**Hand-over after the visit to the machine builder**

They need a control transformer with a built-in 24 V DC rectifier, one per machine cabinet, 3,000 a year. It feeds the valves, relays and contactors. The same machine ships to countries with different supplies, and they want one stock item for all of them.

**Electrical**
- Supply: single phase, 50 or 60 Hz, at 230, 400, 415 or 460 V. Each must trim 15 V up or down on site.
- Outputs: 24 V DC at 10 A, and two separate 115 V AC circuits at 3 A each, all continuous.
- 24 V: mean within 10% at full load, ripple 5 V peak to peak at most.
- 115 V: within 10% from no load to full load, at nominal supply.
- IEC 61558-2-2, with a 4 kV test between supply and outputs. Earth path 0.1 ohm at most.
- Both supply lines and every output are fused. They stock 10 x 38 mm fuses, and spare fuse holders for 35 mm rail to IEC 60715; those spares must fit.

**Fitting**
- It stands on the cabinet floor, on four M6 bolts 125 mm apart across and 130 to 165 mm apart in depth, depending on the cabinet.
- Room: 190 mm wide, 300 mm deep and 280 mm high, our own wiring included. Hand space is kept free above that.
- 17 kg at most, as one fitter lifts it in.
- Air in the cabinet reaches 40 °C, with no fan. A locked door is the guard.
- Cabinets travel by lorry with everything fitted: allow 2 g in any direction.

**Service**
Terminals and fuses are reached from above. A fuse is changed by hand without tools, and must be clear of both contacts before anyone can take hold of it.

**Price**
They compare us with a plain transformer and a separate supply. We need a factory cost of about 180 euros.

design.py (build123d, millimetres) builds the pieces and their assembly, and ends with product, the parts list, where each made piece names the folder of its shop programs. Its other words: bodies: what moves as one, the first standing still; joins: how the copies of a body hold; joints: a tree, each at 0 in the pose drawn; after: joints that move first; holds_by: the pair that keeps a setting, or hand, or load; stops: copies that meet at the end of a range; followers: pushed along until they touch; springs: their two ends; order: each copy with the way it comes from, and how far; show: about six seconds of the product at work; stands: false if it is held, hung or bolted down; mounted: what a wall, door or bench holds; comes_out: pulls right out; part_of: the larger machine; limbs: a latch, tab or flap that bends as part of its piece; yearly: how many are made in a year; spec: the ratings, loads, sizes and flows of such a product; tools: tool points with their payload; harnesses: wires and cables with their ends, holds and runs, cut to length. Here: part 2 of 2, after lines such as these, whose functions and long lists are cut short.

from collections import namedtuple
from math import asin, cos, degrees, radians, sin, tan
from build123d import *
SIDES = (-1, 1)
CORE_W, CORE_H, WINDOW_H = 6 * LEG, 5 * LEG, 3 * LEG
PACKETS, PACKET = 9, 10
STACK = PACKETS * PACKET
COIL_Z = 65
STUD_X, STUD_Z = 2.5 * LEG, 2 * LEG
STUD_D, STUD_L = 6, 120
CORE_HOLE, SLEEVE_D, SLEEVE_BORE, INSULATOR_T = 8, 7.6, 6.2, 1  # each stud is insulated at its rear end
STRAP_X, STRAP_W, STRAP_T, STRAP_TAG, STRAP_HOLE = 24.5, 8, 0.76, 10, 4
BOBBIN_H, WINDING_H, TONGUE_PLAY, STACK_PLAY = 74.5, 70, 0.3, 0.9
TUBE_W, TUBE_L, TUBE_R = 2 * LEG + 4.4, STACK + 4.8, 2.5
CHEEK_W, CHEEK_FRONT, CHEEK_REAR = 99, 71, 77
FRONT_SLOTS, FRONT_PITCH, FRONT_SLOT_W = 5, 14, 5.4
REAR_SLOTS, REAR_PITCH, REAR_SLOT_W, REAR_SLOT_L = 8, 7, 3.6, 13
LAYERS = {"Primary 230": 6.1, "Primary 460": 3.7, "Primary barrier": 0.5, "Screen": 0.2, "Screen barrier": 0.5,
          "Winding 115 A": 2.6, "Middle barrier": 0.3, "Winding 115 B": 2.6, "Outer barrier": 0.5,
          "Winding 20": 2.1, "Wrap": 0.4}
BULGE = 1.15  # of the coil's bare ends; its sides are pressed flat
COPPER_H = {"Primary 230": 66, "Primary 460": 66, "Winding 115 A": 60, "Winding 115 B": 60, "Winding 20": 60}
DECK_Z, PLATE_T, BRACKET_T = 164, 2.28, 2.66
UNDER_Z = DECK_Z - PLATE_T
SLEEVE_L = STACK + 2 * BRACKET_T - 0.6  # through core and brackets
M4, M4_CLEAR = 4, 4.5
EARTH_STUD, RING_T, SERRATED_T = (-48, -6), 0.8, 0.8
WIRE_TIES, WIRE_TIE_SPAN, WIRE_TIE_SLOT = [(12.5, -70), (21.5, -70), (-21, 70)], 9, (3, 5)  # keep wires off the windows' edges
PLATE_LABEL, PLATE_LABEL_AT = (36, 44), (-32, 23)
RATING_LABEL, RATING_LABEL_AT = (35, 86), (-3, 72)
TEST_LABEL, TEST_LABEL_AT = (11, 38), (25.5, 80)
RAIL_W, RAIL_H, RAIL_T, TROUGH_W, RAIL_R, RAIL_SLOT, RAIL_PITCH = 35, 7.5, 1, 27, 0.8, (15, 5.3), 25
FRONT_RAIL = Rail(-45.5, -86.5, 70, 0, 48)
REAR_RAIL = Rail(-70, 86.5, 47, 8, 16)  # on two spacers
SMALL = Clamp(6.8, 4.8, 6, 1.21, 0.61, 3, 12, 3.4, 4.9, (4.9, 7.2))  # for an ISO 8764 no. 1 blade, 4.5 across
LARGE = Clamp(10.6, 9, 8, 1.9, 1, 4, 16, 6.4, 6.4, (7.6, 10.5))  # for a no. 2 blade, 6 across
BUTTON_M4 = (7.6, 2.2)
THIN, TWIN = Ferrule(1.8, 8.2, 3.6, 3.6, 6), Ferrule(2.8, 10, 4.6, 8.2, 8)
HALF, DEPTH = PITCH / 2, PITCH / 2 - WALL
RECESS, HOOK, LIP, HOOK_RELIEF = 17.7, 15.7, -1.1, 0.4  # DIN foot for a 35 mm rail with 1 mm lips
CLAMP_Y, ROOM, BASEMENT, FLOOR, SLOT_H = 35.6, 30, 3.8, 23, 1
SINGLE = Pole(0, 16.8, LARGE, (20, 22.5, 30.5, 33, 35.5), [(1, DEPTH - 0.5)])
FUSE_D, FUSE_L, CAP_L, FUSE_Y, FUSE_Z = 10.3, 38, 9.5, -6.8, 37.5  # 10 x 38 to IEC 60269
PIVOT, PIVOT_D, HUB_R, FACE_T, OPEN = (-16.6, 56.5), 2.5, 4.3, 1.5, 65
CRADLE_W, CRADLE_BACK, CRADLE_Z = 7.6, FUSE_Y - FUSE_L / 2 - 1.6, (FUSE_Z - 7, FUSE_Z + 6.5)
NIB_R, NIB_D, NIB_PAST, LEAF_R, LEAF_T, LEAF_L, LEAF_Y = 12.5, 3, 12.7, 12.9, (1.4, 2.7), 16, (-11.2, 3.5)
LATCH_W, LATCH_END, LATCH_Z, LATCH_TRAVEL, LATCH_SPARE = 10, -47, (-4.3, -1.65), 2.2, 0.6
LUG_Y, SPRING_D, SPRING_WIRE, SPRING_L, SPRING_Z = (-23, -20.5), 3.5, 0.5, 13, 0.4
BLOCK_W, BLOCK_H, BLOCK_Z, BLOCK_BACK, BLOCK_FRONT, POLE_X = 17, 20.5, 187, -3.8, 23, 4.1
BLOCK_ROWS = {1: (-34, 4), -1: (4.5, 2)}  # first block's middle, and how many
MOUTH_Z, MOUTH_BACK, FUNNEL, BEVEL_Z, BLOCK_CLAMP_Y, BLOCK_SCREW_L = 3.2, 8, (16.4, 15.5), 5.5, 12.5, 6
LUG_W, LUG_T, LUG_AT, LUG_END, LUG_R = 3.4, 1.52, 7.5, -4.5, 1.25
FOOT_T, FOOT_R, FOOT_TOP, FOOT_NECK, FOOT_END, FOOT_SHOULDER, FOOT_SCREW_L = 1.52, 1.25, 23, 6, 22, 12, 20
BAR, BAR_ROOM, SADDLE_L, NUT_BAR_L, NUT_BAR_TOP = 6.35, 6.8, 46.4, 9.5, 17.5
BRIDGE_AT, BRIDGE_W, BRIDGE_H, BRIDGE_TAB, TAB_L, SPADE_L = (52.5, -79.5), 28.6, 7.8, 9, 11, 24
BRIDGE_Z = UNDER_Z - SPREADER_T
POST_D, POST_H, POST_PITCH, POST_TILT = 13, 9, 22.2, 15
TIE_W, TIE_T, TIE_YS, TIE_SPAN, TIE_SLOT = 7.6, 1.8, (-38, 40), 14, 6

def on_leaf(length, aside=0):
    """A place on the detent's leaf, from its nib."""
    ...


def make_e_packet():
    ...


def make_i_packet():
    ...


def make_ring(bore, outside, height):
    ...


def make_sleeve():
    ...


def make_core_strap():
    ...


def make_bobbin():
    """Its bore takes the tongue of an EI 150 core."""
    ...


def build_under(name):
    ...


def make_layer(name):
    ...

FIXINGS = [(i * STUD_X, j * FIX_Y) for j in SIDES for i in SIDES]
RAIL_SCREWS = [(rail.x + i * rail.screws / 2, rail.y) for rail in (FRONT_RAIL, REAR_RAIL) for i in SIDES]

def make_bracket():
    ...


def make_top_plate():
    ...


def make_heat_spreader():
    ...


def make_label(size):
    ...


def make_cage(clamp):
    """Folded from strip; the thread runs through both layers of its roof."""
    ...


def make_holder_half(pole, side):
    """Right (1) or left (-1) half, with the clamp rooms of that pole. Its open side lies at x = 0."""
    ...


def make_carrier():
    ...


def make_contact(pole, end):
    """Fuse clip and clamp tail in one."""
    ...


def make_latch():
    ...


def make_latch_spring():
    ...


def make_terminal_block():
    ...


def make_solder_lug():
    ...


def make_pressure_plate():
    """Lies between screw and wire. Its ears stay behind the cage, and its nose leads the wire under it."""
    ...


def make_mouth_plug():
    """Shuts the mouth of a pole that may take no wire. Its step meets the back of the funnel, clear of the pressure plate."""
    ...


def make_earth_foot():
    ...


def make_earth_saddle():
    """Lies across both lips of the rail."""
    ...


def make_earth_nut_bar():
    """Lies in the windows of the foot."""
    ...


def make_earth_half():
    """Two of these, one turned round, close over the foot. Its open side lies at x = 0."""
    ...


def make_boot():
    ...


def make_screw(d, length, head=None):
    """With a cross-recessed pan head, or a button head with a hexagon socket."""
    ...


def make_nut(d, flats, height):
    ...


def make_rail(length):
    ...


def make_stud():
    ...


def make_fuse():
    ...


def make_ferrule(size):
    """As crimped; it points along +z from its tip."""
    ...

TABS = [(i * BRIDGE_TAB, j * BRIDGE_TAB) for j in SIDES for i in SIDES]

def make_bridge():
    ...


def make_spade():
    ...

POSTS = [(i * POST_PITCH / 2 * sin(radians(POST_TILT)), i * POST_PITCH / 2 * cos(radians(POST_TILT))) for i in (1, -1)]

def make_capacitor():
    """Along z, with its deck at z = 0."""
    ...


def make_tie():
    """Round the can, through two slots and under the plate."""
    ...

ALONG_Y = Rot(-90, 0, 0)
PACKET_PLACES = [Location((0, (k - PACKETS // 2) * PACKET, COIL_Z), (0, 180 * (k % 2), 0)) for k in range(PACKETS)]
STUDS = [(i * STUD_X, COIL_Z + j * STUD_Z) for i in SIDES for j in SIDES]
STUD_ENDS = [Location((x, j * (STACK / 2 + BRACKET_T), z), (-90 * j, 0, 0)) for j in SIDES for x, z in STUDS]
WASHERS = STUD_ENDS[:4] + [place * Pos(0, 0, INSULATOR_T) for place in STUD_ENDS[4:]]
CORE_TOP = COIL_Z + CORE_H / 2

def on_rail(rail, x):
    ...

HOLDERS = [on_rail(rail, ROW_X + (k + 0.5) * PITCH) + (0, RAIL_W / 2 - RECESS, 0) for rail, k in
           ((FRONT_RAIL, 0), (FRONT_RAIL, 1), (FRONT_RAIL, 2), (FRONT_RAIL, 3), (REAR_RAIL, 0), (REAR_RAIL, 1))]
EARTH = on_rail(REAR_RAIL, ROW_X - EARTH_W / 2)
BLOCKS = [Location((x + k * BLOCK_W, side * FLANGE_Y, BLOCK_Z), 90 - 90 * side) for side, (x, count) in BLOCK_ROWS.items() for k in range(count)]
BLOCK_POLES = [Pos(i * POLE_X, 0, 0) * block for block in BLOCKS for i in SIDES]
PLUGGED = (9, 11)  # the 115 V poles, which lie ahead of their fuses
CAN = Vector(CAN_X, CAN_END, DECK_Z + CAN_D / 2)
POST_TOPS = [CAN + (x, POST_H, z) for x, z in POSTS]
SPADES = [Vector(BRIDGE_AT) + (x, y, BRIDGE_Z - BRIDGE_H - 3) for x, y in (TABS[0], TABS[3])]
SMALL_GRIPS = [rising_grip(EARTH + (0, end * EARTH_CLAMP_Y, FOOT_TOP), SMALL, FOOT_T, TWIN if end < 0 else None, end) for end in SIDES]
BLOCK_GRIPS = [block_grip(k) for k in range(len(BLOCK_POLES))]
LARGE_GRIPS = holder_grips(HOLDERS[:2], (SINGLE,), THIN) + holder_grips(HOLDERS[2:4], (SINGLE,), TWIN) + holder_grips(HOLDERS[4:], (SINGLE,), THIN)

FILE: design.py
WIRED = {name: [g for g in SMALL_GRIPS + BLOCK_GRIPS + LARGE_GRIPS if g.size is size] for name, size in (("Thin", THIN), ("Twin", TWIN))}
LOCK_NUTS = [(x, y, UNDER_Z - BRACKET_T - SERRATED_T) for x, y in FIXINGS] + [(x, y, UNDER_Z) for x, y in RAIL_SCREWS]
# Serrated washers on the earth stud, and under the brackets, where they bite through the varnish
SERRATED = [(*EARTH_STUD, DECK_Z + RING_T), (*EARTH_STUD, UNDER_Z - RING_T - SERRATED_T), *LOCK_NUTS[:4]]
DOWNWARD = Rot(180, 0, 0)

if __name__ == "__main__":
    e_packet, i_packet, sleeve, stud, bracket = make_e_packet(), make_i_packet(), make_sleeve(), make_stud(), make_bracket()
    washer, insulator, nut = make_ring(6.4, 12, 1.6), make_ring(6.4, 12, INSULATOR_T), make_nut(STUD_D, 10, 5.2)
    plate_screw, rail_screw, post_screw = make_screw(M4, 12, BUTTON_M4), make_screw(M4, 10), make_screw(5, 8)
    long_screw, spacer, pressure_plate = make_screw(M4, 20), make_ring(4.3, 12, REAR_RAIL.lift), make_pressure_plate()
    lock_nut, small_nut, lock_washer, post_washer = make_nut(M4, 7, 5), make_nut(M4, 7, 3.2), make_ring(4.3, 8, SERRATED_T), make_ring(5.3, 11, 1.2)
    small_cage, small_screw = make_cage(SMALL), make_screw(SMALL.screw, SMALL.screw_l)
    large_cage, large_screw = make_cage(LARGE), make_screw(LARGE.screw, LARGE.screw_l)
    right_half, left_half = make_holder_half(SINGLE, 1), make_holder_half(SINGLE, -1)
    short_single, long_single = (make_contact(SINGLE, end) for end in SIDES)
    carrier, fuse, plug = make_carrier(), make_fuse(), make_mouth_plug()
    latch, spring, block, lug = make_latch(), make_latch_spring(), make_terminal_block(), make_solder_lug()
    earth_half, boot, spade, tie = make_earth_half(), make_boot(), make_spade(), make_tie()
    thin, twin, block_screw = make_ferrule(THIN), make_ferrule(TWIN), make_screw(SMALL.screw, BLOCK_SCREW_L)
    coil, fuses = Pos(0, 0, COIL_Z), [Pos(at + (0, FUSE_Y, FUSE_Z)) * ALONG_Y for at in HOLDERS]
    assembly = Compound(children=[
        coil * make_bobbin(),  # Bobbin-1
        coil * make_layer("Primary 230"),  # Primary 230-1
        coil * make_layer("Primary 460"),  # Primary 460-1
        coil * make_layer("Primary barrier"),  # Primary barrier-1
        coil * make_layer("Screen"),  # Screen-1
        coil * make_layer("Screen barrier"),  # Screen barrier-1
        coil * make_layer("Winding 115 A"),  # Winding 115 A-1
        coil * make_layer("Middle barrier"),  # Middle barrier-1
        coil * make_layer("Winding 115 B"),  # Winding 115 B-1
        coil * make_layer("Outer barrier"),  # Outer barrier-1
        coil * make_layer("Winding 20"),  # Winding 20-1
        coil * make_layer("Wrap"),  # Wrap-1
        *[place * e_packet for place in PACKET_PLACES],  # E packet
        *[place * i_packet for place in PACKET_PLACES],  # I packet
        *[Pos(x, -SLEEVE_L / 2, z) * ALONG_Y * sleeve for x, z in STUDS],  # Sleeve
        *[Pos(x, STUD_L / 2, z) * ALONG_Y * stud for x, z in STUDS],  # Stud
        *[Location((i * STUD_X, j * STACK / 2, 0), 90 + 90 * j) * bracket for j in SIDES for i in SIDES],  # Bracket
        *[place * insulator for place in STUD_ENDS[4:]],  # Insulating washer
        *[place * washer for place in WASHERS],  # Washer
        *[place * Pos(0, 0, 1.6) * nut for place in WASHERS],  # Nut
        Pos(STRAP_X, 0, CORE_TOP) * make_core_strap(),  # Core strap-1
        make_top_plate(),  # Top plate-1
        *[Pos(x, y, DECK_Z) * plate_screw for x, y in FIXINGS],  # Plate screw
        Pos(on_rail(FRONT_RAIL, FRONT_RAIL.x)) * make_rail(FRONT_RAIL.length),  # Front rail-1
        Pos(on_rail(REAR_RAIL, REAR_RAIL.x)) * make_rail(REAR_RAIL.length),  # Rear rail-1
        *[Pos(x, y, DECK_Z + RAIL_T) * rail_screw for x, y in RAIL_SCREWS[:2]],  # Rail screw
        *[Pos(x, y, DECK_Z) * spacer for x, y in RAIL_SCREWS[2:]],  # Spacer
        *[Pos(x, y, DECK_Z + REAR_RAIL.lift + RAIL_T) * long_screw for x, y in RAIL_SCREWS[2:]],  # Spacer screw
        *[Pos(at) * DOWNWARD * lock_nut for at in LOCK_NUTS],  # Lock nut
        Pos(*EARTH_STUD, DECK_Z + RING_T + SERRATED_T) * make_screw(M4, 10),  # Earth screw-1
        *[Pos(at) * lock_washer for at in SERRATED],  # Earth lock washer
        Pos(SERRATED[1]) * DOWNWARD * small_nut,  # Earth nut-1
        Pos(*PLATE_LABEL_AT, DECK_Z) * make_label(PLATE_LABEL),  # Plate label-1
        Plane.YZ.offset(CORE_W / 2) * Pos(RATING_LABEL_AT) * make_label(RATING_LABEL),  # Rating label-1
        Plane.YZ.offset(CORE_W / 2) * Pos(TEST_LABEL_AT) * make_label(TEST_LABEL),  # Test label-1
        *[Pos(at) * right_half for at in HOLDERS],  # Right half
        *[Pos(at) * left_half for at in HOLDERS],  # Left half
        *[Pos(at) * short_single for at in HOLDERS],  # Short contact
        *[Pos(at) * long_single for at in HOLDERS],  # Long contact
        *[Pos(at) * carrier for at in HOLDERS],  # Carrier
        *[place * fuse for place in fuses[:2]],  # Fuse 4 A
        fuses[2] * fuse,  # Fuse 10 A-1
        fuses[3] * fuse,  # Solid link-1
        *[place * fuse for place in fuses[4:]],  # Fuse 3 A
        *[Pos(at) * latch for at in HOLDERS],  # Latch
        *[Pos(at + (0, LUG_Y[0] - SPRING_L, SPRING_Z)) * ALONG_Y * spring for at in HOLDERS],  # Latch spring
        *[place * block for place in BLOCKS],  # Terminal block
        *[place * lug for place in BLOCK_POLES],  # Solder lug
        *[BLOCK_POLES[k] * plug for k in PLUGGED],  # Mouth plug
        *[Pos(0, 0, g.tip.Z - BLOCK_Z) * place * pressure_plate for place, g in zip(BLOCK_POLES, BLOCK_GRIPS)],  # Pressure plate
        Pos(EARTH) * make_earth_foot(),  # Earth foot-1
        Pos(EARTH) * earth_half,  # Yellow earth half-1
        Location(EARTH, 180) * earth_half,  # Green earth half-1
        Pos(EARTH + (0, 0, BAR / 2)) * make_earth_saddle(),  # Earth saddle-1
        Pos(EARTH + (0, 0, NUT_BAR_TOP - BAR / 2)) * make_earth_nut_bar(),  # Earth nut bar-1
        Pos(EARTH + (0, 0, BAR + FOOT_SCREW_L)) * make_screw(SMALL.screw, FOOT_SCREW_L),  # Foot screw-1
        *[Pos(g.cage) * small_cage for g in SMALL_GRIPS + BLOCK_GRIPS],  # Small cage
        *[Pos(g.tip + (0, 0, SMALL.screw_l)) * small_screw for g in SMALL_GRIPS],  # Small screw
        *[Pos(g.tip + (0, 0, BLOCK_SCREW_L)) * block_screw for g in BLOCK_GRIPS],  # Terminal screw
        *[Pos(g.cage) * large_cage for g in LARGE_GRIPS],  # Large cage
        *[Pos(g.tip + (0, 0, LARGE.screw_l)) * large_screw for g in LARGE_GRIPS],  # Large screw
        *[Location(g.ferrule, (-90 * g.way, 0, 0)) * thin for g in WIRED["Thin"]],  # Thin ferrule
        *[Location(g.ferrule, (-90 * g.way, 0, 0)) * twin for g in WIRED["Twin"]],  # Twin ferrule
        Pos(0, 0, BRIDGE_Z) * make_heat_spreader(),  # Heat spreader-1
        Pos(*BRIDGE_AT, BRIDGE_Z) * make_bridge(),  # Bridge rectifier-1
        Pos(*BRIDGE_AT, DECK_Z) * long_screw,  # Bridge screw-1
        Pos(*BRIDGE_AT, BRIDGE_Z - BRIDGE_H) * DOWNWARD * make_ring(4.3, 9, 1),  # Bridge washer-1
        Pos(*BRIDGE_AT, BRIDGE_Z - BRIDGE_H - 1) * DOWNWARD * small_nut,  # Bridge nut-1
        *[Pos(at) * spade for at in SPADES],  # Spade
        Pos(CAN) * ALONG_Y * make_capacitor(),  # Capacitor-1
        *[Pos(CAN.X, y, CAN.Z) * tie for y in TIE_YS],  # Tie
        *[Pos(at + (0, 1, 0)) * ALONG_Y * post_washer for at in POST_TOPS],  # Post washer
        *[Pos(at + (0, 2.2, 0)) * ALONG_Y * post_screw for at in POST_TOPS],  # Post screw
        *[Pos(at - (0, POST_H, 0)) * ALONG_Y * boot for at in POST_TOPS],  # Boot
    ])

YELLOW_ZINC, IVORY = "#b3a455 zinc steel", "#e4e0d2 plastic"


def made(name, material, finish, **more):
    return {name: {"folder": name.lower().replace(" ", "_"), "material": material, "finish": finish, **more}}


PIECES = {
    **made("Bobbin", "PA6-GF30 V0", "#d2b965 plastic"),
    **{k: v for name in LAYERS for k, v in made(name, "insulation winding" if "barrier" in name else "copper winding", "kraft paper" if "barrier" in name else "copper").items()},
    **made("Wrap", "insulation winding", "#d2491a plastic"),
    **made("E packet", "electrical steel M400-50A", "#77704f steel"),
    **made("I packet", "electrical steel M400-50A", "#77704f steel"),
    **made("Sleeve", "insulation winding", "kraft paper"),
    **made("Core strap", "steel DC01", "#77704f steel"),
    **made("Bracket", "steel DC01", YELLOW_ZINC),
    **made("Top plate", "steel DC01", YELLOW_ZINC),
    **made("Heat spreader", "aluminium 1050-H14", "black anodised aluminium"),
    **made("Plate label", "polyester film", "white plastic"),
    **made("Rating label", "polyester film", "#e6dab0 plastic"),
    **made("Test label", "polyester film", "white plastic"),
    **made("Right half", "PA6 V0", IVORY),
    **made("Left half", "PA6 V0", IVORY),
    **made("Carrier", "PA6-GF30 V0", IVORY),
    **made("Latch", "acetal (POM)", "#e8e0bc plastic"),
    **made("Latch spring", "stainless steel 304", "stainless steel"),
    **made("Short contact", "phosphor bronze", "tin", flexible=True),
    **made("Long contact", "phosphor bronze", "tin", flexible=True),
    **made("Small cage", "steel DC01", "zinc steel"),
    **made("Large cage", "steel DC01", "zinc steel"),
    **made("Terminal block", "PA6 V0", "#b2ae9c plastic"),
    **made("Mouth plug", "PA6 V0", "#b2ae9c plastic"),
    **made("Solder lug", "brass C260", "tin"),
    **made("Pressure plate", "steel DC01", "zinc steel"),
    **made("Earth foot", "brass C260", "brass"),
    **made("Earth saddle", "steel C45", "zinc steel"),
    **made("Earth nut bar", "steel C45", "zinc steel"),
    **made("Green earth half", "PA6 V0", "#3c9c55 plastic", folder="earth_half"),
    **made("Yellow earth half", "PA6 V0", "#e2b020 plastic", folder="earth_half"),
    **made("Boot", "rubber EPDM", "black rubber"),
    "Stud": {"bought": f"ROD M6x{STUD_L}"},
    "Washer": {"bought": "ISO7089 M6"},
    "Insulating washer": {"bought": "glass-epoxy washer 6.4 x 12 x 1", "finish": "#b9c08a plastic", "material": "G10 laminate", "grams": 0.2},
    "Nut": {"bought": "ISO4032 M6"},
    "Plate screw": {"bought": "ISO7380 M4x12", "finish": "zinc steel"},
    **{name: {"bought": f"slotted DIN rail IEC 60715 35 x 7.5 x 1, {rail.length} long", "finish": YELLOW_ZINC, "material": "steel DC01", "grams": round(0.32 * rail.length)}
       for name, rail in (("Front rail", FRONT_RAIL), ("Rear rail", REAR_RAIL))},
    "Rail screw": {"bought": "ISO7045 M4x10"},
    "Spacer": {"bought": f"round spacer 4.3 x 12 x {REAR_RAIL.lift}", "finish": "zinc steel", "material": "mild steel S235", "grams": 6},
    "Spacer screw": {"bought": "ISO7045 M4x20"},
    "Lock nut": {"bought": "ISO10511 M4"},
    "Earth screw": {"bought": "ISO7045 M4x10"},
    "Earth nut": {"bought": "ISO4032 M4"},
    "Earth lock washer": {"bought": "serrated lock washer DIN 6798 A 4.3", "finish": "zinc steel", "material": "spring steel", "grams": 0.2},
    "Foot screw": {"bought": f"ISO7045 M3x{FOOT_SCREW_L}"},
    "Small screw": {"bought": f"ISO7045 M3x{SMALL.screw_l}"},
    "Terminal screw": {"bought": f"ISO7045 M3x{BLOCK_SCREW_L}"},
    "Large screw": {"bought": f"ISO7045 M4x{LARGE.screw_l}"},
    "Bridge screw": {"bought": "ISO7045 M4x20"},
    "Bridge washer": {"bought": "conical spring washer DIN 6796 4", "finish": "zinc steel", "material": "spring steel", "grams": 0.4},
    "Bridge nut": {"bought": "ISO4032 M4"},
    "Post washer": {"bought": "conical spring washer DIN 6796 5", "finish": "zinc steel", "material": "spring steel", "grams": 0.7},
    "Post screw": {"bought": "ISO7045 M5x8"},
    "Fuse 4 A": {"bought": "fuse 10x38 gG 4 A 500 V", "finish": "white ceramic", "grams": 8},
    # The supply fuses suit the tap that is linked: 6 A at 230 V, 3 A from 400 V up. A shorted bridge draws 8 times that
    "Fuse 3 A": {"bought": "time-delay fuse 10x38 3 A 500 V", "finish": "white ceramic", "grams": 8},
    "Fuse 10 A": {"bought": "fuse 10x38 gG 10 A 500 V", "finish": "white ceramic", "grams": 8},
    "Solid link": {"bought": "solid link cartridge 10x38 32 A", "finish": "tin", "material": "copper", "grams": 8},
    "Thin ferrule": {"bought": "insulated ferrule 1 mm2", "finish": "red plastic", "material": "copper", "grams": 0.2},
    "Twin ferrule": {"bought": "insulated twin ferrule 2 x 2.5 mm2", "finish": "grey plastic", "material": "copper", "grams": 0.5},
    "Spade": {"bought": "tinned crimp receptacle 6.3 for 2.5 mm2, 20 A, polyamide sleeve", "finish": "#2b7fc4 plastic", "material": "brass C260", "grams": 1.2},
    "Bridge rectifier": {"bought": "bridge rectifier 35 A 400 V, 28.6 square x 7.8, 6.3 tabs, 20 W lost", "finish": "#38383a plastic", "grams": 17},
    "Capacitor": {"bought": "electrolytic capacitor 22000 uF 63 V 105 C, 51.6 x 105, M5 posts", "finish": "#222226 plastic", "grams": 270,
                  "threads": [{"male": False, "d": 5, "pitch": 0.8, "from": [x, -z, POST_H], "to": [x, -z, 0]} for x, z in POSTS]},
    "Tie": {"bought": "cable tie 7.6 x 250", "finish": "black plastic", "material": "PA6", "grams": 3},
}

LEFT, RIGHT, FRONT, REAR, DOWN, UP = (-1, 0, 0), (1, 0, 0), (0, -1, 0), (0, 1, 0), (0, 0, -1), (0, 0, 1)
FUSES = ["Fuse 4 A-1", "Fuse 4 A-2", "Fuse 10 A-1", "Solid link-1", "Fuse 3 A-1", "Fuse 3 A-2"]
NUMBERED = list(enumerate(HOLDERS, 1))
HALVES = [(f"Left half-{n}", f"Right half-{n}") for n, _ in NUMBERED]
CONTACTS = [(f"Short contact-{n}", f"Long contact-{n}") for n, _ in NUMBERED]
COIL = ["Bobbin-1"] + [f"{name}-1" for name in LAYERS]


def copies(name, count):
    return [f"{name}-{n}" for n in range(1, count + 1)]


def rail_under(at):
    return "Front rail-1" if at.Y < 0 else "Rear rail-1"


def put(names, way=UP, travel=30, **more):
    return {"put": [names] if isinstance(names, str) else names, "from": way, "travel": travel, **more}


def group(name, steps, way, travel, **more):
    return [{"group": name, "steps": steps}, put("@" + name, way, travel, **more)]


def clamp_steps(size, n, way):
    return [put(f"{size} cage-{n}", way, 12), put(f"{size} screw-{n}", UP, 15)]


def holder_steps(n):
    """The works are laid into their pockets in the right half, and the left half is welded on."""
    (left, right), steps = HALVES[n - 1], []
    for k, (contact, way) in enumerate(zip(CONTACTS[n - 1], (FRONT, REAR))):
        steps += group(f"pole {n}.{k + 1}", [{"put": [contact]}, *clamp_steps("Large", 2 * n - 1 + k, way)], LEFT, 20)
    steps += group(f"latch {n}", [{"put": [f"Latch-{n}"]}, put(f"Latch spring-{n}", FRONT, 10)], LEFT, 20)
    swing = {"at": HOLDERS[n - 1] + (0, *PIVOT), "axis": RIGHT, "angle": OPEN}
    steps += group(f"carrier {n}", [{"put": [f"Carrier-{n}"]}, put(FUSES[n - 1], REAR, 45)], LEFT, 20, turn=swing)
    steps += [put(left, LEFT, 20)]
    hook = {"at": HOLDERS[n - 1] + (0, RECESS, LIP), "axis": LEFT, "angle": 10}
    return [{"group": f"holder {n}", "steps": [{"put": [right]}, *steps]},
            {"put": [f"@holder {n}"], "turn": hook, "path": [(0, 2.5, 0), (0, 0, 40)]}]


def block_steps(n):
    poles, way = (2 * n - 1, 2 * n), REAR if n <= BLOCK_ROWS[1][1] else FRONT
    steps = [{"put": [f"Terminal block-{n}"]}, put([f"Solder lug-{k}" for k in poles], DOWN, 15), put([f"Pressure plate-{k}" for k in poles], way, 15)]
    steps += [put([f"Small cage-{len(SMALL_GRIPS) + k}" for k in poles], way, 15), put([f"Terminal screw-{k}" for k in poles], UP, 15)]
    steps += [put(f"Mouth plug-{m}", way, 15) for m, k in enumerate(PLUGGED, 1) if k + 1 in poles]
    return group(f"terminal {n}", steps, UP, 25)


ORDER = [
    {"put": ["Bobbin-1"]},
    *[{"put": [name], "in_place": "wound"} for name in COIL[1:]],
    *[put(f"E packet-{n}", DOWN if n % 2 else UP, 110) for n in range(1, PACKETS + 1)],
    *[put(f"I packet-{n}", UP if n % 2 else DOWN, 30) for n in range(1, PACKETS + 1)],
    put(copies("Sleeve", 4), FRONT, 100), put(copies("Stud", 4), FRONT, 120),
    put(["Bracket-1", "Bracket-2"], FRONT), put(["Bracket-3", "Bracket-4"], REAR), put(copies("Insulating washer", 4), REAR, 20),
    *[put(copies(name, 8)[part], way, 20) for name in ("Washer", "Nut") for part, way in ((slice(4), FRONT), (slice(4, 8), REAR))],
    # Coil and core are dipped and baked as a whole once the strap is welded on, not piece by piece
    put("Core strap-1"),
    *group("top", [{"put": ["Top plate-1"]}, put(copies("Spacer", 2)), put(["Front rail-1", "Rear rail-1"]),
                   put(copies("Rail screw", 2) + copies("Spacer screw", 2)), put(copies("Lock nut", 8)[4:], DOWN),
                   put("Heat spreader-1", DOWN), put("Bridge screw-1"), put("Bridge rectifier-1", DOWN), put("Bridge washer-1", DOWN), put("Bridge nut-1", DOWN)], UP, 40),
    put(copies("Plate screw", 4)), put(copies("Earth lock washer", 6)[2:], DOWN, 12), put(copies("Lock nut", 4), DOWN, 12),
    put("Plate label-1"), put(["Rating label-1", "Test label-1"], RIGHT, 10),
    put("Capacitor-1", UP, 60),
    {"put": copies("Tie", 2), "in_place": "tied"},
    *[step for n in range(1, len(BLOCKS) + 1) for step in block_steps(n)],
    *[step for n in (4, 3, 2, 1, 6, 5) for step in holder_steps(n)],
    *group("earth", [{"put": ["Earth foot-1"]}, *clamp_steps("Small", len(SMALL_GRIPS) - 1, FRONT), *clamp_steps("Small", len(SMALL_GRIPS), REAR),
                     put("Earth nut bar-1", RIGHT, 12), put("Foot screw-1", UP, 25), put("Earth saddle-1", DOWN, 12),
                     put("Yellow earth half-1", RIGHT, 15), put("Green earth half-1", LEFT, 15)], LEFT, 20),
    # Ferrules and spades come crimped on their wires, and the cages are tightened after them
    *[put(f"{name} ferrule-{n}", (0, g.way, 0), 14) for name, grips in WIRED.items() for n, g in enumerate(grips, 1)],
    put(copies("Spade", 2), DOWN, 12),
    # The wires' ring terminals lie under these washers
    put("Earth lock washer-1"), put("Earth screw-1"), put("Earth lock washer-2", DOWN, 12), put("Earth nut-1", DOWN, 12),
    put(copies("Post washer", 2), REAR, 12), put(copies("Post screw", 2), REAR, 12),
    # A boot is threaded on its wires before their ring is crimped, and is then stretched over the post
    put(copies("Boot", 2), REAR, 20),
]


# ---- Wiring

def lead_end(layer, x, side):
    """In the gap of the margin, over the winding and inside the wrap."""
    y = min(TUBE_L / 2 + BULGE * (build_under(layer) + LAYERS[layer] / 2), CHEEK_FRONT - 4)
    return {"on": f"{layer}-1", "by": "lead", "at": (x, side * y, COIL_Z + COPPER_H.get(layer, WINDING_H) / 2 + 2.5), "out": UP}


def lug_end(k, behind=False):
    at = BLOCK_POLES[k] * (Pos(0, LUG_AT - LUG_T / 2, LUG_END / 2) if behind else Pos(0, LUG_AT, LUG_END))
    return {"on": f"Solder lug-{k + 1}", "by": "solder", "at": at.position, "out": REAR if behind else DOWN}


def ferrule_end(size, n, on):
    grip = WIRED[size][n - 1]
    at = grip.ferrule + (0, grip.way * (grip.size.length + grip.size.collar_l), 0)
    return {"on": on, "drawn": f"{size} ferrule-{n}", "by": "ferrule", "at": at, "out": (0, grip.way, 0)}


def strap_end(out):
    return {"on": "Core strap-1", "by": "solder", "at": (STRAP_X, STACK / 2 + STRAP_TAG - 1.5, CORE_TOP + STRAP_T * (out == UP)), "out": out}


def deck_tie(n):
    return {"tie": "Top plate-1", "at": (*WIRE_TIES[n], DECK_Z + 2.5), "along": REAR}


def single(net, size, amps, a, b, *via, name=None):
    return {"name": name or net, "after": "Spade-2", "ends": {"a": a, "b": b}, "runs": [["a", *via, "b"]], "wires": [[net, "a.1", "b.1", size, amps]]}


def sleeved_lead(net, layer, slot, k, amps, length):
    """From the winding, out round the plate's edge and up to its lug."""
    side = 1 if BLOCK_POLES[k].position.Y > 0 else -1
    a, b = lead_end(layer, slot, side), lug_end(k)
    return single(net, f"1.5 mm2 {SLEEVED}", amps, a, b, length, ((slot + b["at"].X) / 2, side * 88, 133))


SLEEVED = "brown silicone"  # flexible leads, brazed to the winding wire inside the coil
# The two sections of the primary are joined inside the coil, and each tap leaves from its own turn
TAPS = [("+15 V", "Primary 230", 4.5, 115), ("-15 V", "Primary 230", 4.8, 115), ("0 V tap", "Primary 230", 4.5, 115), ("230 V", "Primary 230", 4.5, 115),
        ("400 V", "Primary 460", 2.6, 110), ("415 V", "Primary 460", 2.5, 110), ("460 V", "Primary 460", 2.3, 110)]  # the eighth terminal is spare
OUTPUTS = [("0 V B", "Winding 115 B"), ("115 V B", "Winding 115 B"), ("0 V A", "Winding 115 A"), ("115 V A", "Winding 115 A")]
AC_TABS = [{"on": "Bridge rectifier-1", "by": "solder", "at": Vector(BRIDGE_AT) + (x, y, BRIDGE_Z - BRIDGE_H - TAB_L), "out": out}
           for (x, y), out in ((TABS[1], (-1, 1, -1)), (TABS[2], (-1, 0, -1)))]
CORE_RING = {"on": "Top plate-1", "by": "ring M4", "at": (*EARTH_STUD, UNDER_Z), "out": REAR, "row": DOWN}
BLACK, GREEN_YELLOW = "1 mm2 black", "2.5 mm2 green-yellow"
HOT_BLACK, HOT_BLUE = "2.5 mm2 black silicone", "2.5 mm2 blue silicone"  # rated 31 A at 180 C, for charging pulses of 19.5 A rms

HARNESSES = [
    *[sleeved_lead(net, layer, (k - 3.5) * REAR_PITCH, k, amps, length) for k, (net, layer, amps, length) in enumerate(TAPS)],
    *[sleeved_lead(net, layer, (k - 2) * FRONT_PITCH, REAR_SLOTS + k, 3, 105) for k, (net, layer) in enumerate(OUTPUTS)],
    single("PE", "1.5 mm2 green-yellow", 0, lead_end("Screen", STRAP_X, 1), strap_end(DOWN), 26, name="Screen"),
    single("PE", GREEN_YELLOW, 0, strap_end(UP), CORE_RING, 110, (14, 48, 145), (-15, 40, 146), (-42, 26, 152), name="Core earth"),
    single("20 V start", f"4 mm2 {SLEEVED}", 19.5, lead_end("Winding 20", 2 * FRONT_PITCH, -1), AC_TABS[0], 63, (42, -73, 122)),
    single("20 V end", f"4 mm2 {SLEEVED}", 19.5, lead_end("Winding 20", FRONT_PITCH, -1), AC_TABS[1], 54, (26, -70, 122)),
    single("115 V B", BLACK, 3, lug_end(9, True), ferrule_end("Thin", 3, "Long contact-1"), 180, (6, -75, 186), (-3, -38, 203), (-36, -14, 213), (-63, -17, 202), name="B output"),
    single("115 V A", BLACK, 3, lug_end(11, True), ferrule_end("Thin", 4, "Long contact-2"), 160, (20, -75, 186), (6, -38, 194), (-22, -20, 202), (-45, -22, 199), name="A output"),
    {"name": "Supply links", "after": "Spade-2",
     "ends": {"fuse1": ferrule_end("Thin", 5, "Short contact-5"), "fuse2": ferrule_end("Thin", 6, "Short contact-6"),
              "tap1": ferrule_end("Thin", 2, "Solder lug-5"), "tap2": ferrule_end("Thin", 1, "Solder lug-3")},
     "holds": {"deck": deck_tie(2)},
     "runs": [["fuse1", 105, (-62, 24, 190), (-32, 30, 176), "deck"], ["fuse2", 80, (-46, 28, 190), (-28, 42, 176), "deck"],
              ["deck", 102, (-18, 99, 176), (-16, 118, 175), (-7, 138, 184), "tap1"], ["deck", 100, (-24, 99, 176), (-25.5, 118, 175), (-22, 138, 184), "tap2"]],
     "wires": [["400 V", "fuse1.1", "tap1.1", BLACK, 2.6], ["0 V tap", "fuse2.1", "tap2.1", BLACK, 2.6]]},
    {"name": "24 V and earth", "after": "Spade-2",
     "ends": {**{f"bridge{pole}": {"on": "Bridge rectifier-1", "drawn": f"Spade-{n}", "by": "spade 6.3", "at": at - (0, 0, SPADE_L), "out": DOWN}
                 for n, (pole, at) in enumerate(zip("PM", SPADES), 1)},
              **{f"can{pole}": {"on": "Capacitor-1", "by": "ring M5", "at": at, "out": LEFT, "row": REAR} for pole, at in zip("PM", POST_TOPS)},
              "fuseP": ferrule_end("Twin", 2, "Long contact-3"), "fuseM": ferrule_end("Twin", 3, "Long contact-4"),
              "earth": ferrule_end("Twin", 1, "Earth foot-1"),
              "stud": {"on": "Top plate-1", "by": "ring M4", "at": (*EARTH_STUD, DECK_Z), "out": (-1, 0, 0), "row": UP}},
     "holds": {"fork": {"at": (-42, -4, 190), "along": (-1, 1, 0.2)}, "tie": {"at": (-66, 14, 198), "along": (-0.5, 1, 0.2)},
               "deckP": deck_tie(0), "deckM": deck_tie(1)},
     "runs": [["bridgeP", 150, (34, -88, 110), (16, -87, 117), (12, -100, 137), (13, -113, 165), (13, -98, 176), "deckP"],
              ["bridgeM", 165, (52, -80, 110), (30, -84, 116), (22, -100, 135), (22, -113, 165), (21.5, -98, 176), "deckM"],
              ["deckP", 130, (6, -40, 172), (-4, -12, 180), (-24, -8, 192), "fuseP"], ["deckM", 170, (14, -35, 167), (4, 20, 169), (0, 54, 176), "canM"],
              ["fuseP", 38, "fork"], ["fuseM", 43, "fork"], {"via": ["fork", 33, "tie"], "cover": "ties"},
              ["tie", 54, "earth"], ["tie", 47, (-70, -4, 180), "stud"],
              ["tie", 125, (-48, 24, 207), (-10, 52, 206), "canP"], ["tie", 120, (-46, 20, 202), (-10, 50, 192), "canM"]],
     "wires": [["+24V", "bridgeP.1", "fuseP.1", HOT_BLACK, 19.5], ["+24V", "fuseP.1", "canP.1", HOT_BLUE, 17],
               ["0V", "bridgeM.1", "canM.1", HOT_BLACK, 19.5], ["0V", "canM.1", "fuseM.1", HOT_BLUE, 10],
               ["PE", "earth.1", "stud.1", GREEN_YELLOW], ["PE>0V", "earth.1", "fuseM.1", GREEN_YELLOW]]},
]

product = {
    "name": "948 VA control transformer with 24 V DC supply",
    "yearly": 3000,
    "pieces": PIECES,
    "bodies": {"frame": [], **{name: [copy] for n, _ in NUMBERED for name, copy in
                               ((f"carrier {n}", f"Carrier-{n}"), (f"fuse {n}", FUSES[n - 1]), (f"latch {n}", f"Latch-{n}"))}},
    "joins": [
        # Varnish, which also bonds the laminations and locks the studs' nuts
        *[[a, b, "glue"] for a, b in zip(COIL, COIL[1:])],
        *[["Bobbin-1", packet, "glue"] for packet in copies("E packet", PACKETS)],
        # A TIG bead along one edge of the strap, outside the stack, where it closes no turn
        *[["Core strap-1", f"{'I' if n % 2 else 'E'} packet-{n}", "weld"] for n in range(1, PACKETS + 1)],
        *[[f"Mouth plug-{n}", f"Terminal block-{k // 2 + 1}", "glue"] for n, k in enumerate(PLUGGED, 1)],
        # Ultrasonic welds; the ridge that melts is left out
        *[[left, right, "weld"] for left, right in HALVES], ["Green earth half-1", "Yellow earth half-1", "weld"],
        # The fixed hook is on both halves, and the other catch is the sprung latch, whose friction holds along the rail
        *[[left, rail_under(at), "snap"] for (left, _), at in zip(HALVES, HOLDERS)],
        *[[block, "Top plate-1", "snap"] for block in copies("Terminal block", len(BLOCKS))],
        *[[tie, other, "tie"] for tie in copies("Tie", 2) for other in ("Capacitor-1", "Top plate-1")],
        *[[boot, "Capacitor-1", "press"] for boot in copies("Boot", 2)],
        *[[spade, "Bridge rectifier-1", "press"] for spade in copies("Spade", 2)],  # sprung receptacles
        # Heat-conducting silicone on both faces of the spreader; the bridge's screw clamps them as well
        ["Heat spreader-1", "Top plate-1", "glue"], ["Bridge rectifier-1", "Heat spreader-1", "glue"],
        ["Plate label-1", "Top plate-1", "glue"], ["Rating label-1", "E packet-5", "glue"], ["Test label-1", "E packet-8", "glue"]],
    "joints": [joint for n, at in NUMBERED for joint in (
        # The detent holds a carrier both open and shut
        {"name": f"open {n}", "type": "hinge", "on": "frame", "moves": f"carrier {n}", "at": at + (0, *PIVOT), "axis": RIGHT,
         "range": [0, OPEN], "holds_by": [f"Carrier-{n}", HALVES[n - 1][0]]},
        # A fuse slides only in the open carrier, where it is drawn by hand and otherwise drops back to the cradle's floor
        {"name": f"draw {n}", "type": "slide", "on": f"carrier {n}", "moves": f"fuse {n}", "at": at + (0, FUSE_Y, FUSE_Z), "axis": REAR,
         "range": [0, 45], "comes_out": True, "holds_by": "hand", "after": {f"open {n}": OPEN}},
        {"name": f"release {n}", "type": "slide", "on": "frame", "moves": f"latch {n}", "at": at + (0, -ROOM, sum(LATCH_Z) / 2), "axis": FRONT,
         "range": [0, LATCH_TRAVEL]})],
    "stops": [{"joint": f"{joint} {n}", "at": at, "between": pair} for n, place in NUMBERED for joint, at, pair in (
        ("open", 0, [f"Carrier-{n}", HALVES[n - 1][0]]), ("open", OPEN, [f"Carrier-{n}", HALVES[n - 1][0]]),
        ("release", 0, [f"Latch-{n}", rail_under(place)]), ("release", LATCH_TRAVEL, [f"Latch-{n}", HALVES[n - 1][0]]),
        ("draw", 0, [FUSES[n - 1], f"Carrier-{n}"]))],
    "limbs": [{"name": f"detent {n}", "of": f"Carrier-{n}", "box": [(-HALF, LEAF_Y[0] + 0.1, CRADLE_Z[1] + 0.6), (HALF, LEAF_Y[1] - 0.1, PIVOT[1] + 2)],
               "at": at + (0, *on_leaf(LEAF_L)), "axis": RIGHT, "range": [0, 4.2]} for n, at in NUMBERED],
    "followers": [{"joint": f"detent {n}", "between": [f"detent {n}", HALVES[n - 1][0]], "toward": -1} for n, _ in NUMBERED],
    "springs": [{"copy": f"Latch spring-{n}", "from": ["frame", at + (0, LUG_Y[0] - SPRING_L, SPRING_Z)],
                 "to": [f"latch {n}", at + (0, LUG_Y[0], SPRING_Z)]} for n, at in NUMBERED],
    "harnesses": HARNESSES,
    "order": ORDER,
    "show": [{"move": {"open 1": OPEN, "open 3": OPEN, "open 5": OPEN}, "seconds": 1.5}, {"move": {"draw 3": 40}, "seconds": 1.2},
             {"move": {"draw 3": 0}, "seconds": 1.2}, {"move": {"open 1": 0, "open 3": 0, "open 5": 0}, "seconds": 1.5}],
    "stands": False, "mounted": copies("Bracket", 4), "part_of": "machine control cabinet",
    # Volts and amps are those of the taps that are linked, and the watts are volt-amperes
    "spec": {"volts": 400, "amps": 2.6, "hz": 50, "watts": 948, "ka": 10, "watts_lost": 97, "cooling": "AN", "ip": 0,
             "size": [169, 262, 247], "grams": 14800,
             "mates": [["Front rail-1", "DIN rail"], ["Rear rail-1", "DIN rail"],
                       *[[HALVES[k][1], "DIN foot", HOLDERS[k], UP] for k in (0, 2, 4)],
                       ["Earth foot-1", "DIN foot"], ["Long contact-1", "holder 10x38"],
                       ["Fuse 10 A-1", "fuse 10x38"], ["E packet-5", "EI core 150"], ["Bobbin-1", "EI bobbin 150"]],
             "swap": {"pull": (0, cos(radians(OPEN)), sin(radians(OPEN))), "grip": "Carrier-3", "release": "open 3", "live": False, "tools": False}},
}
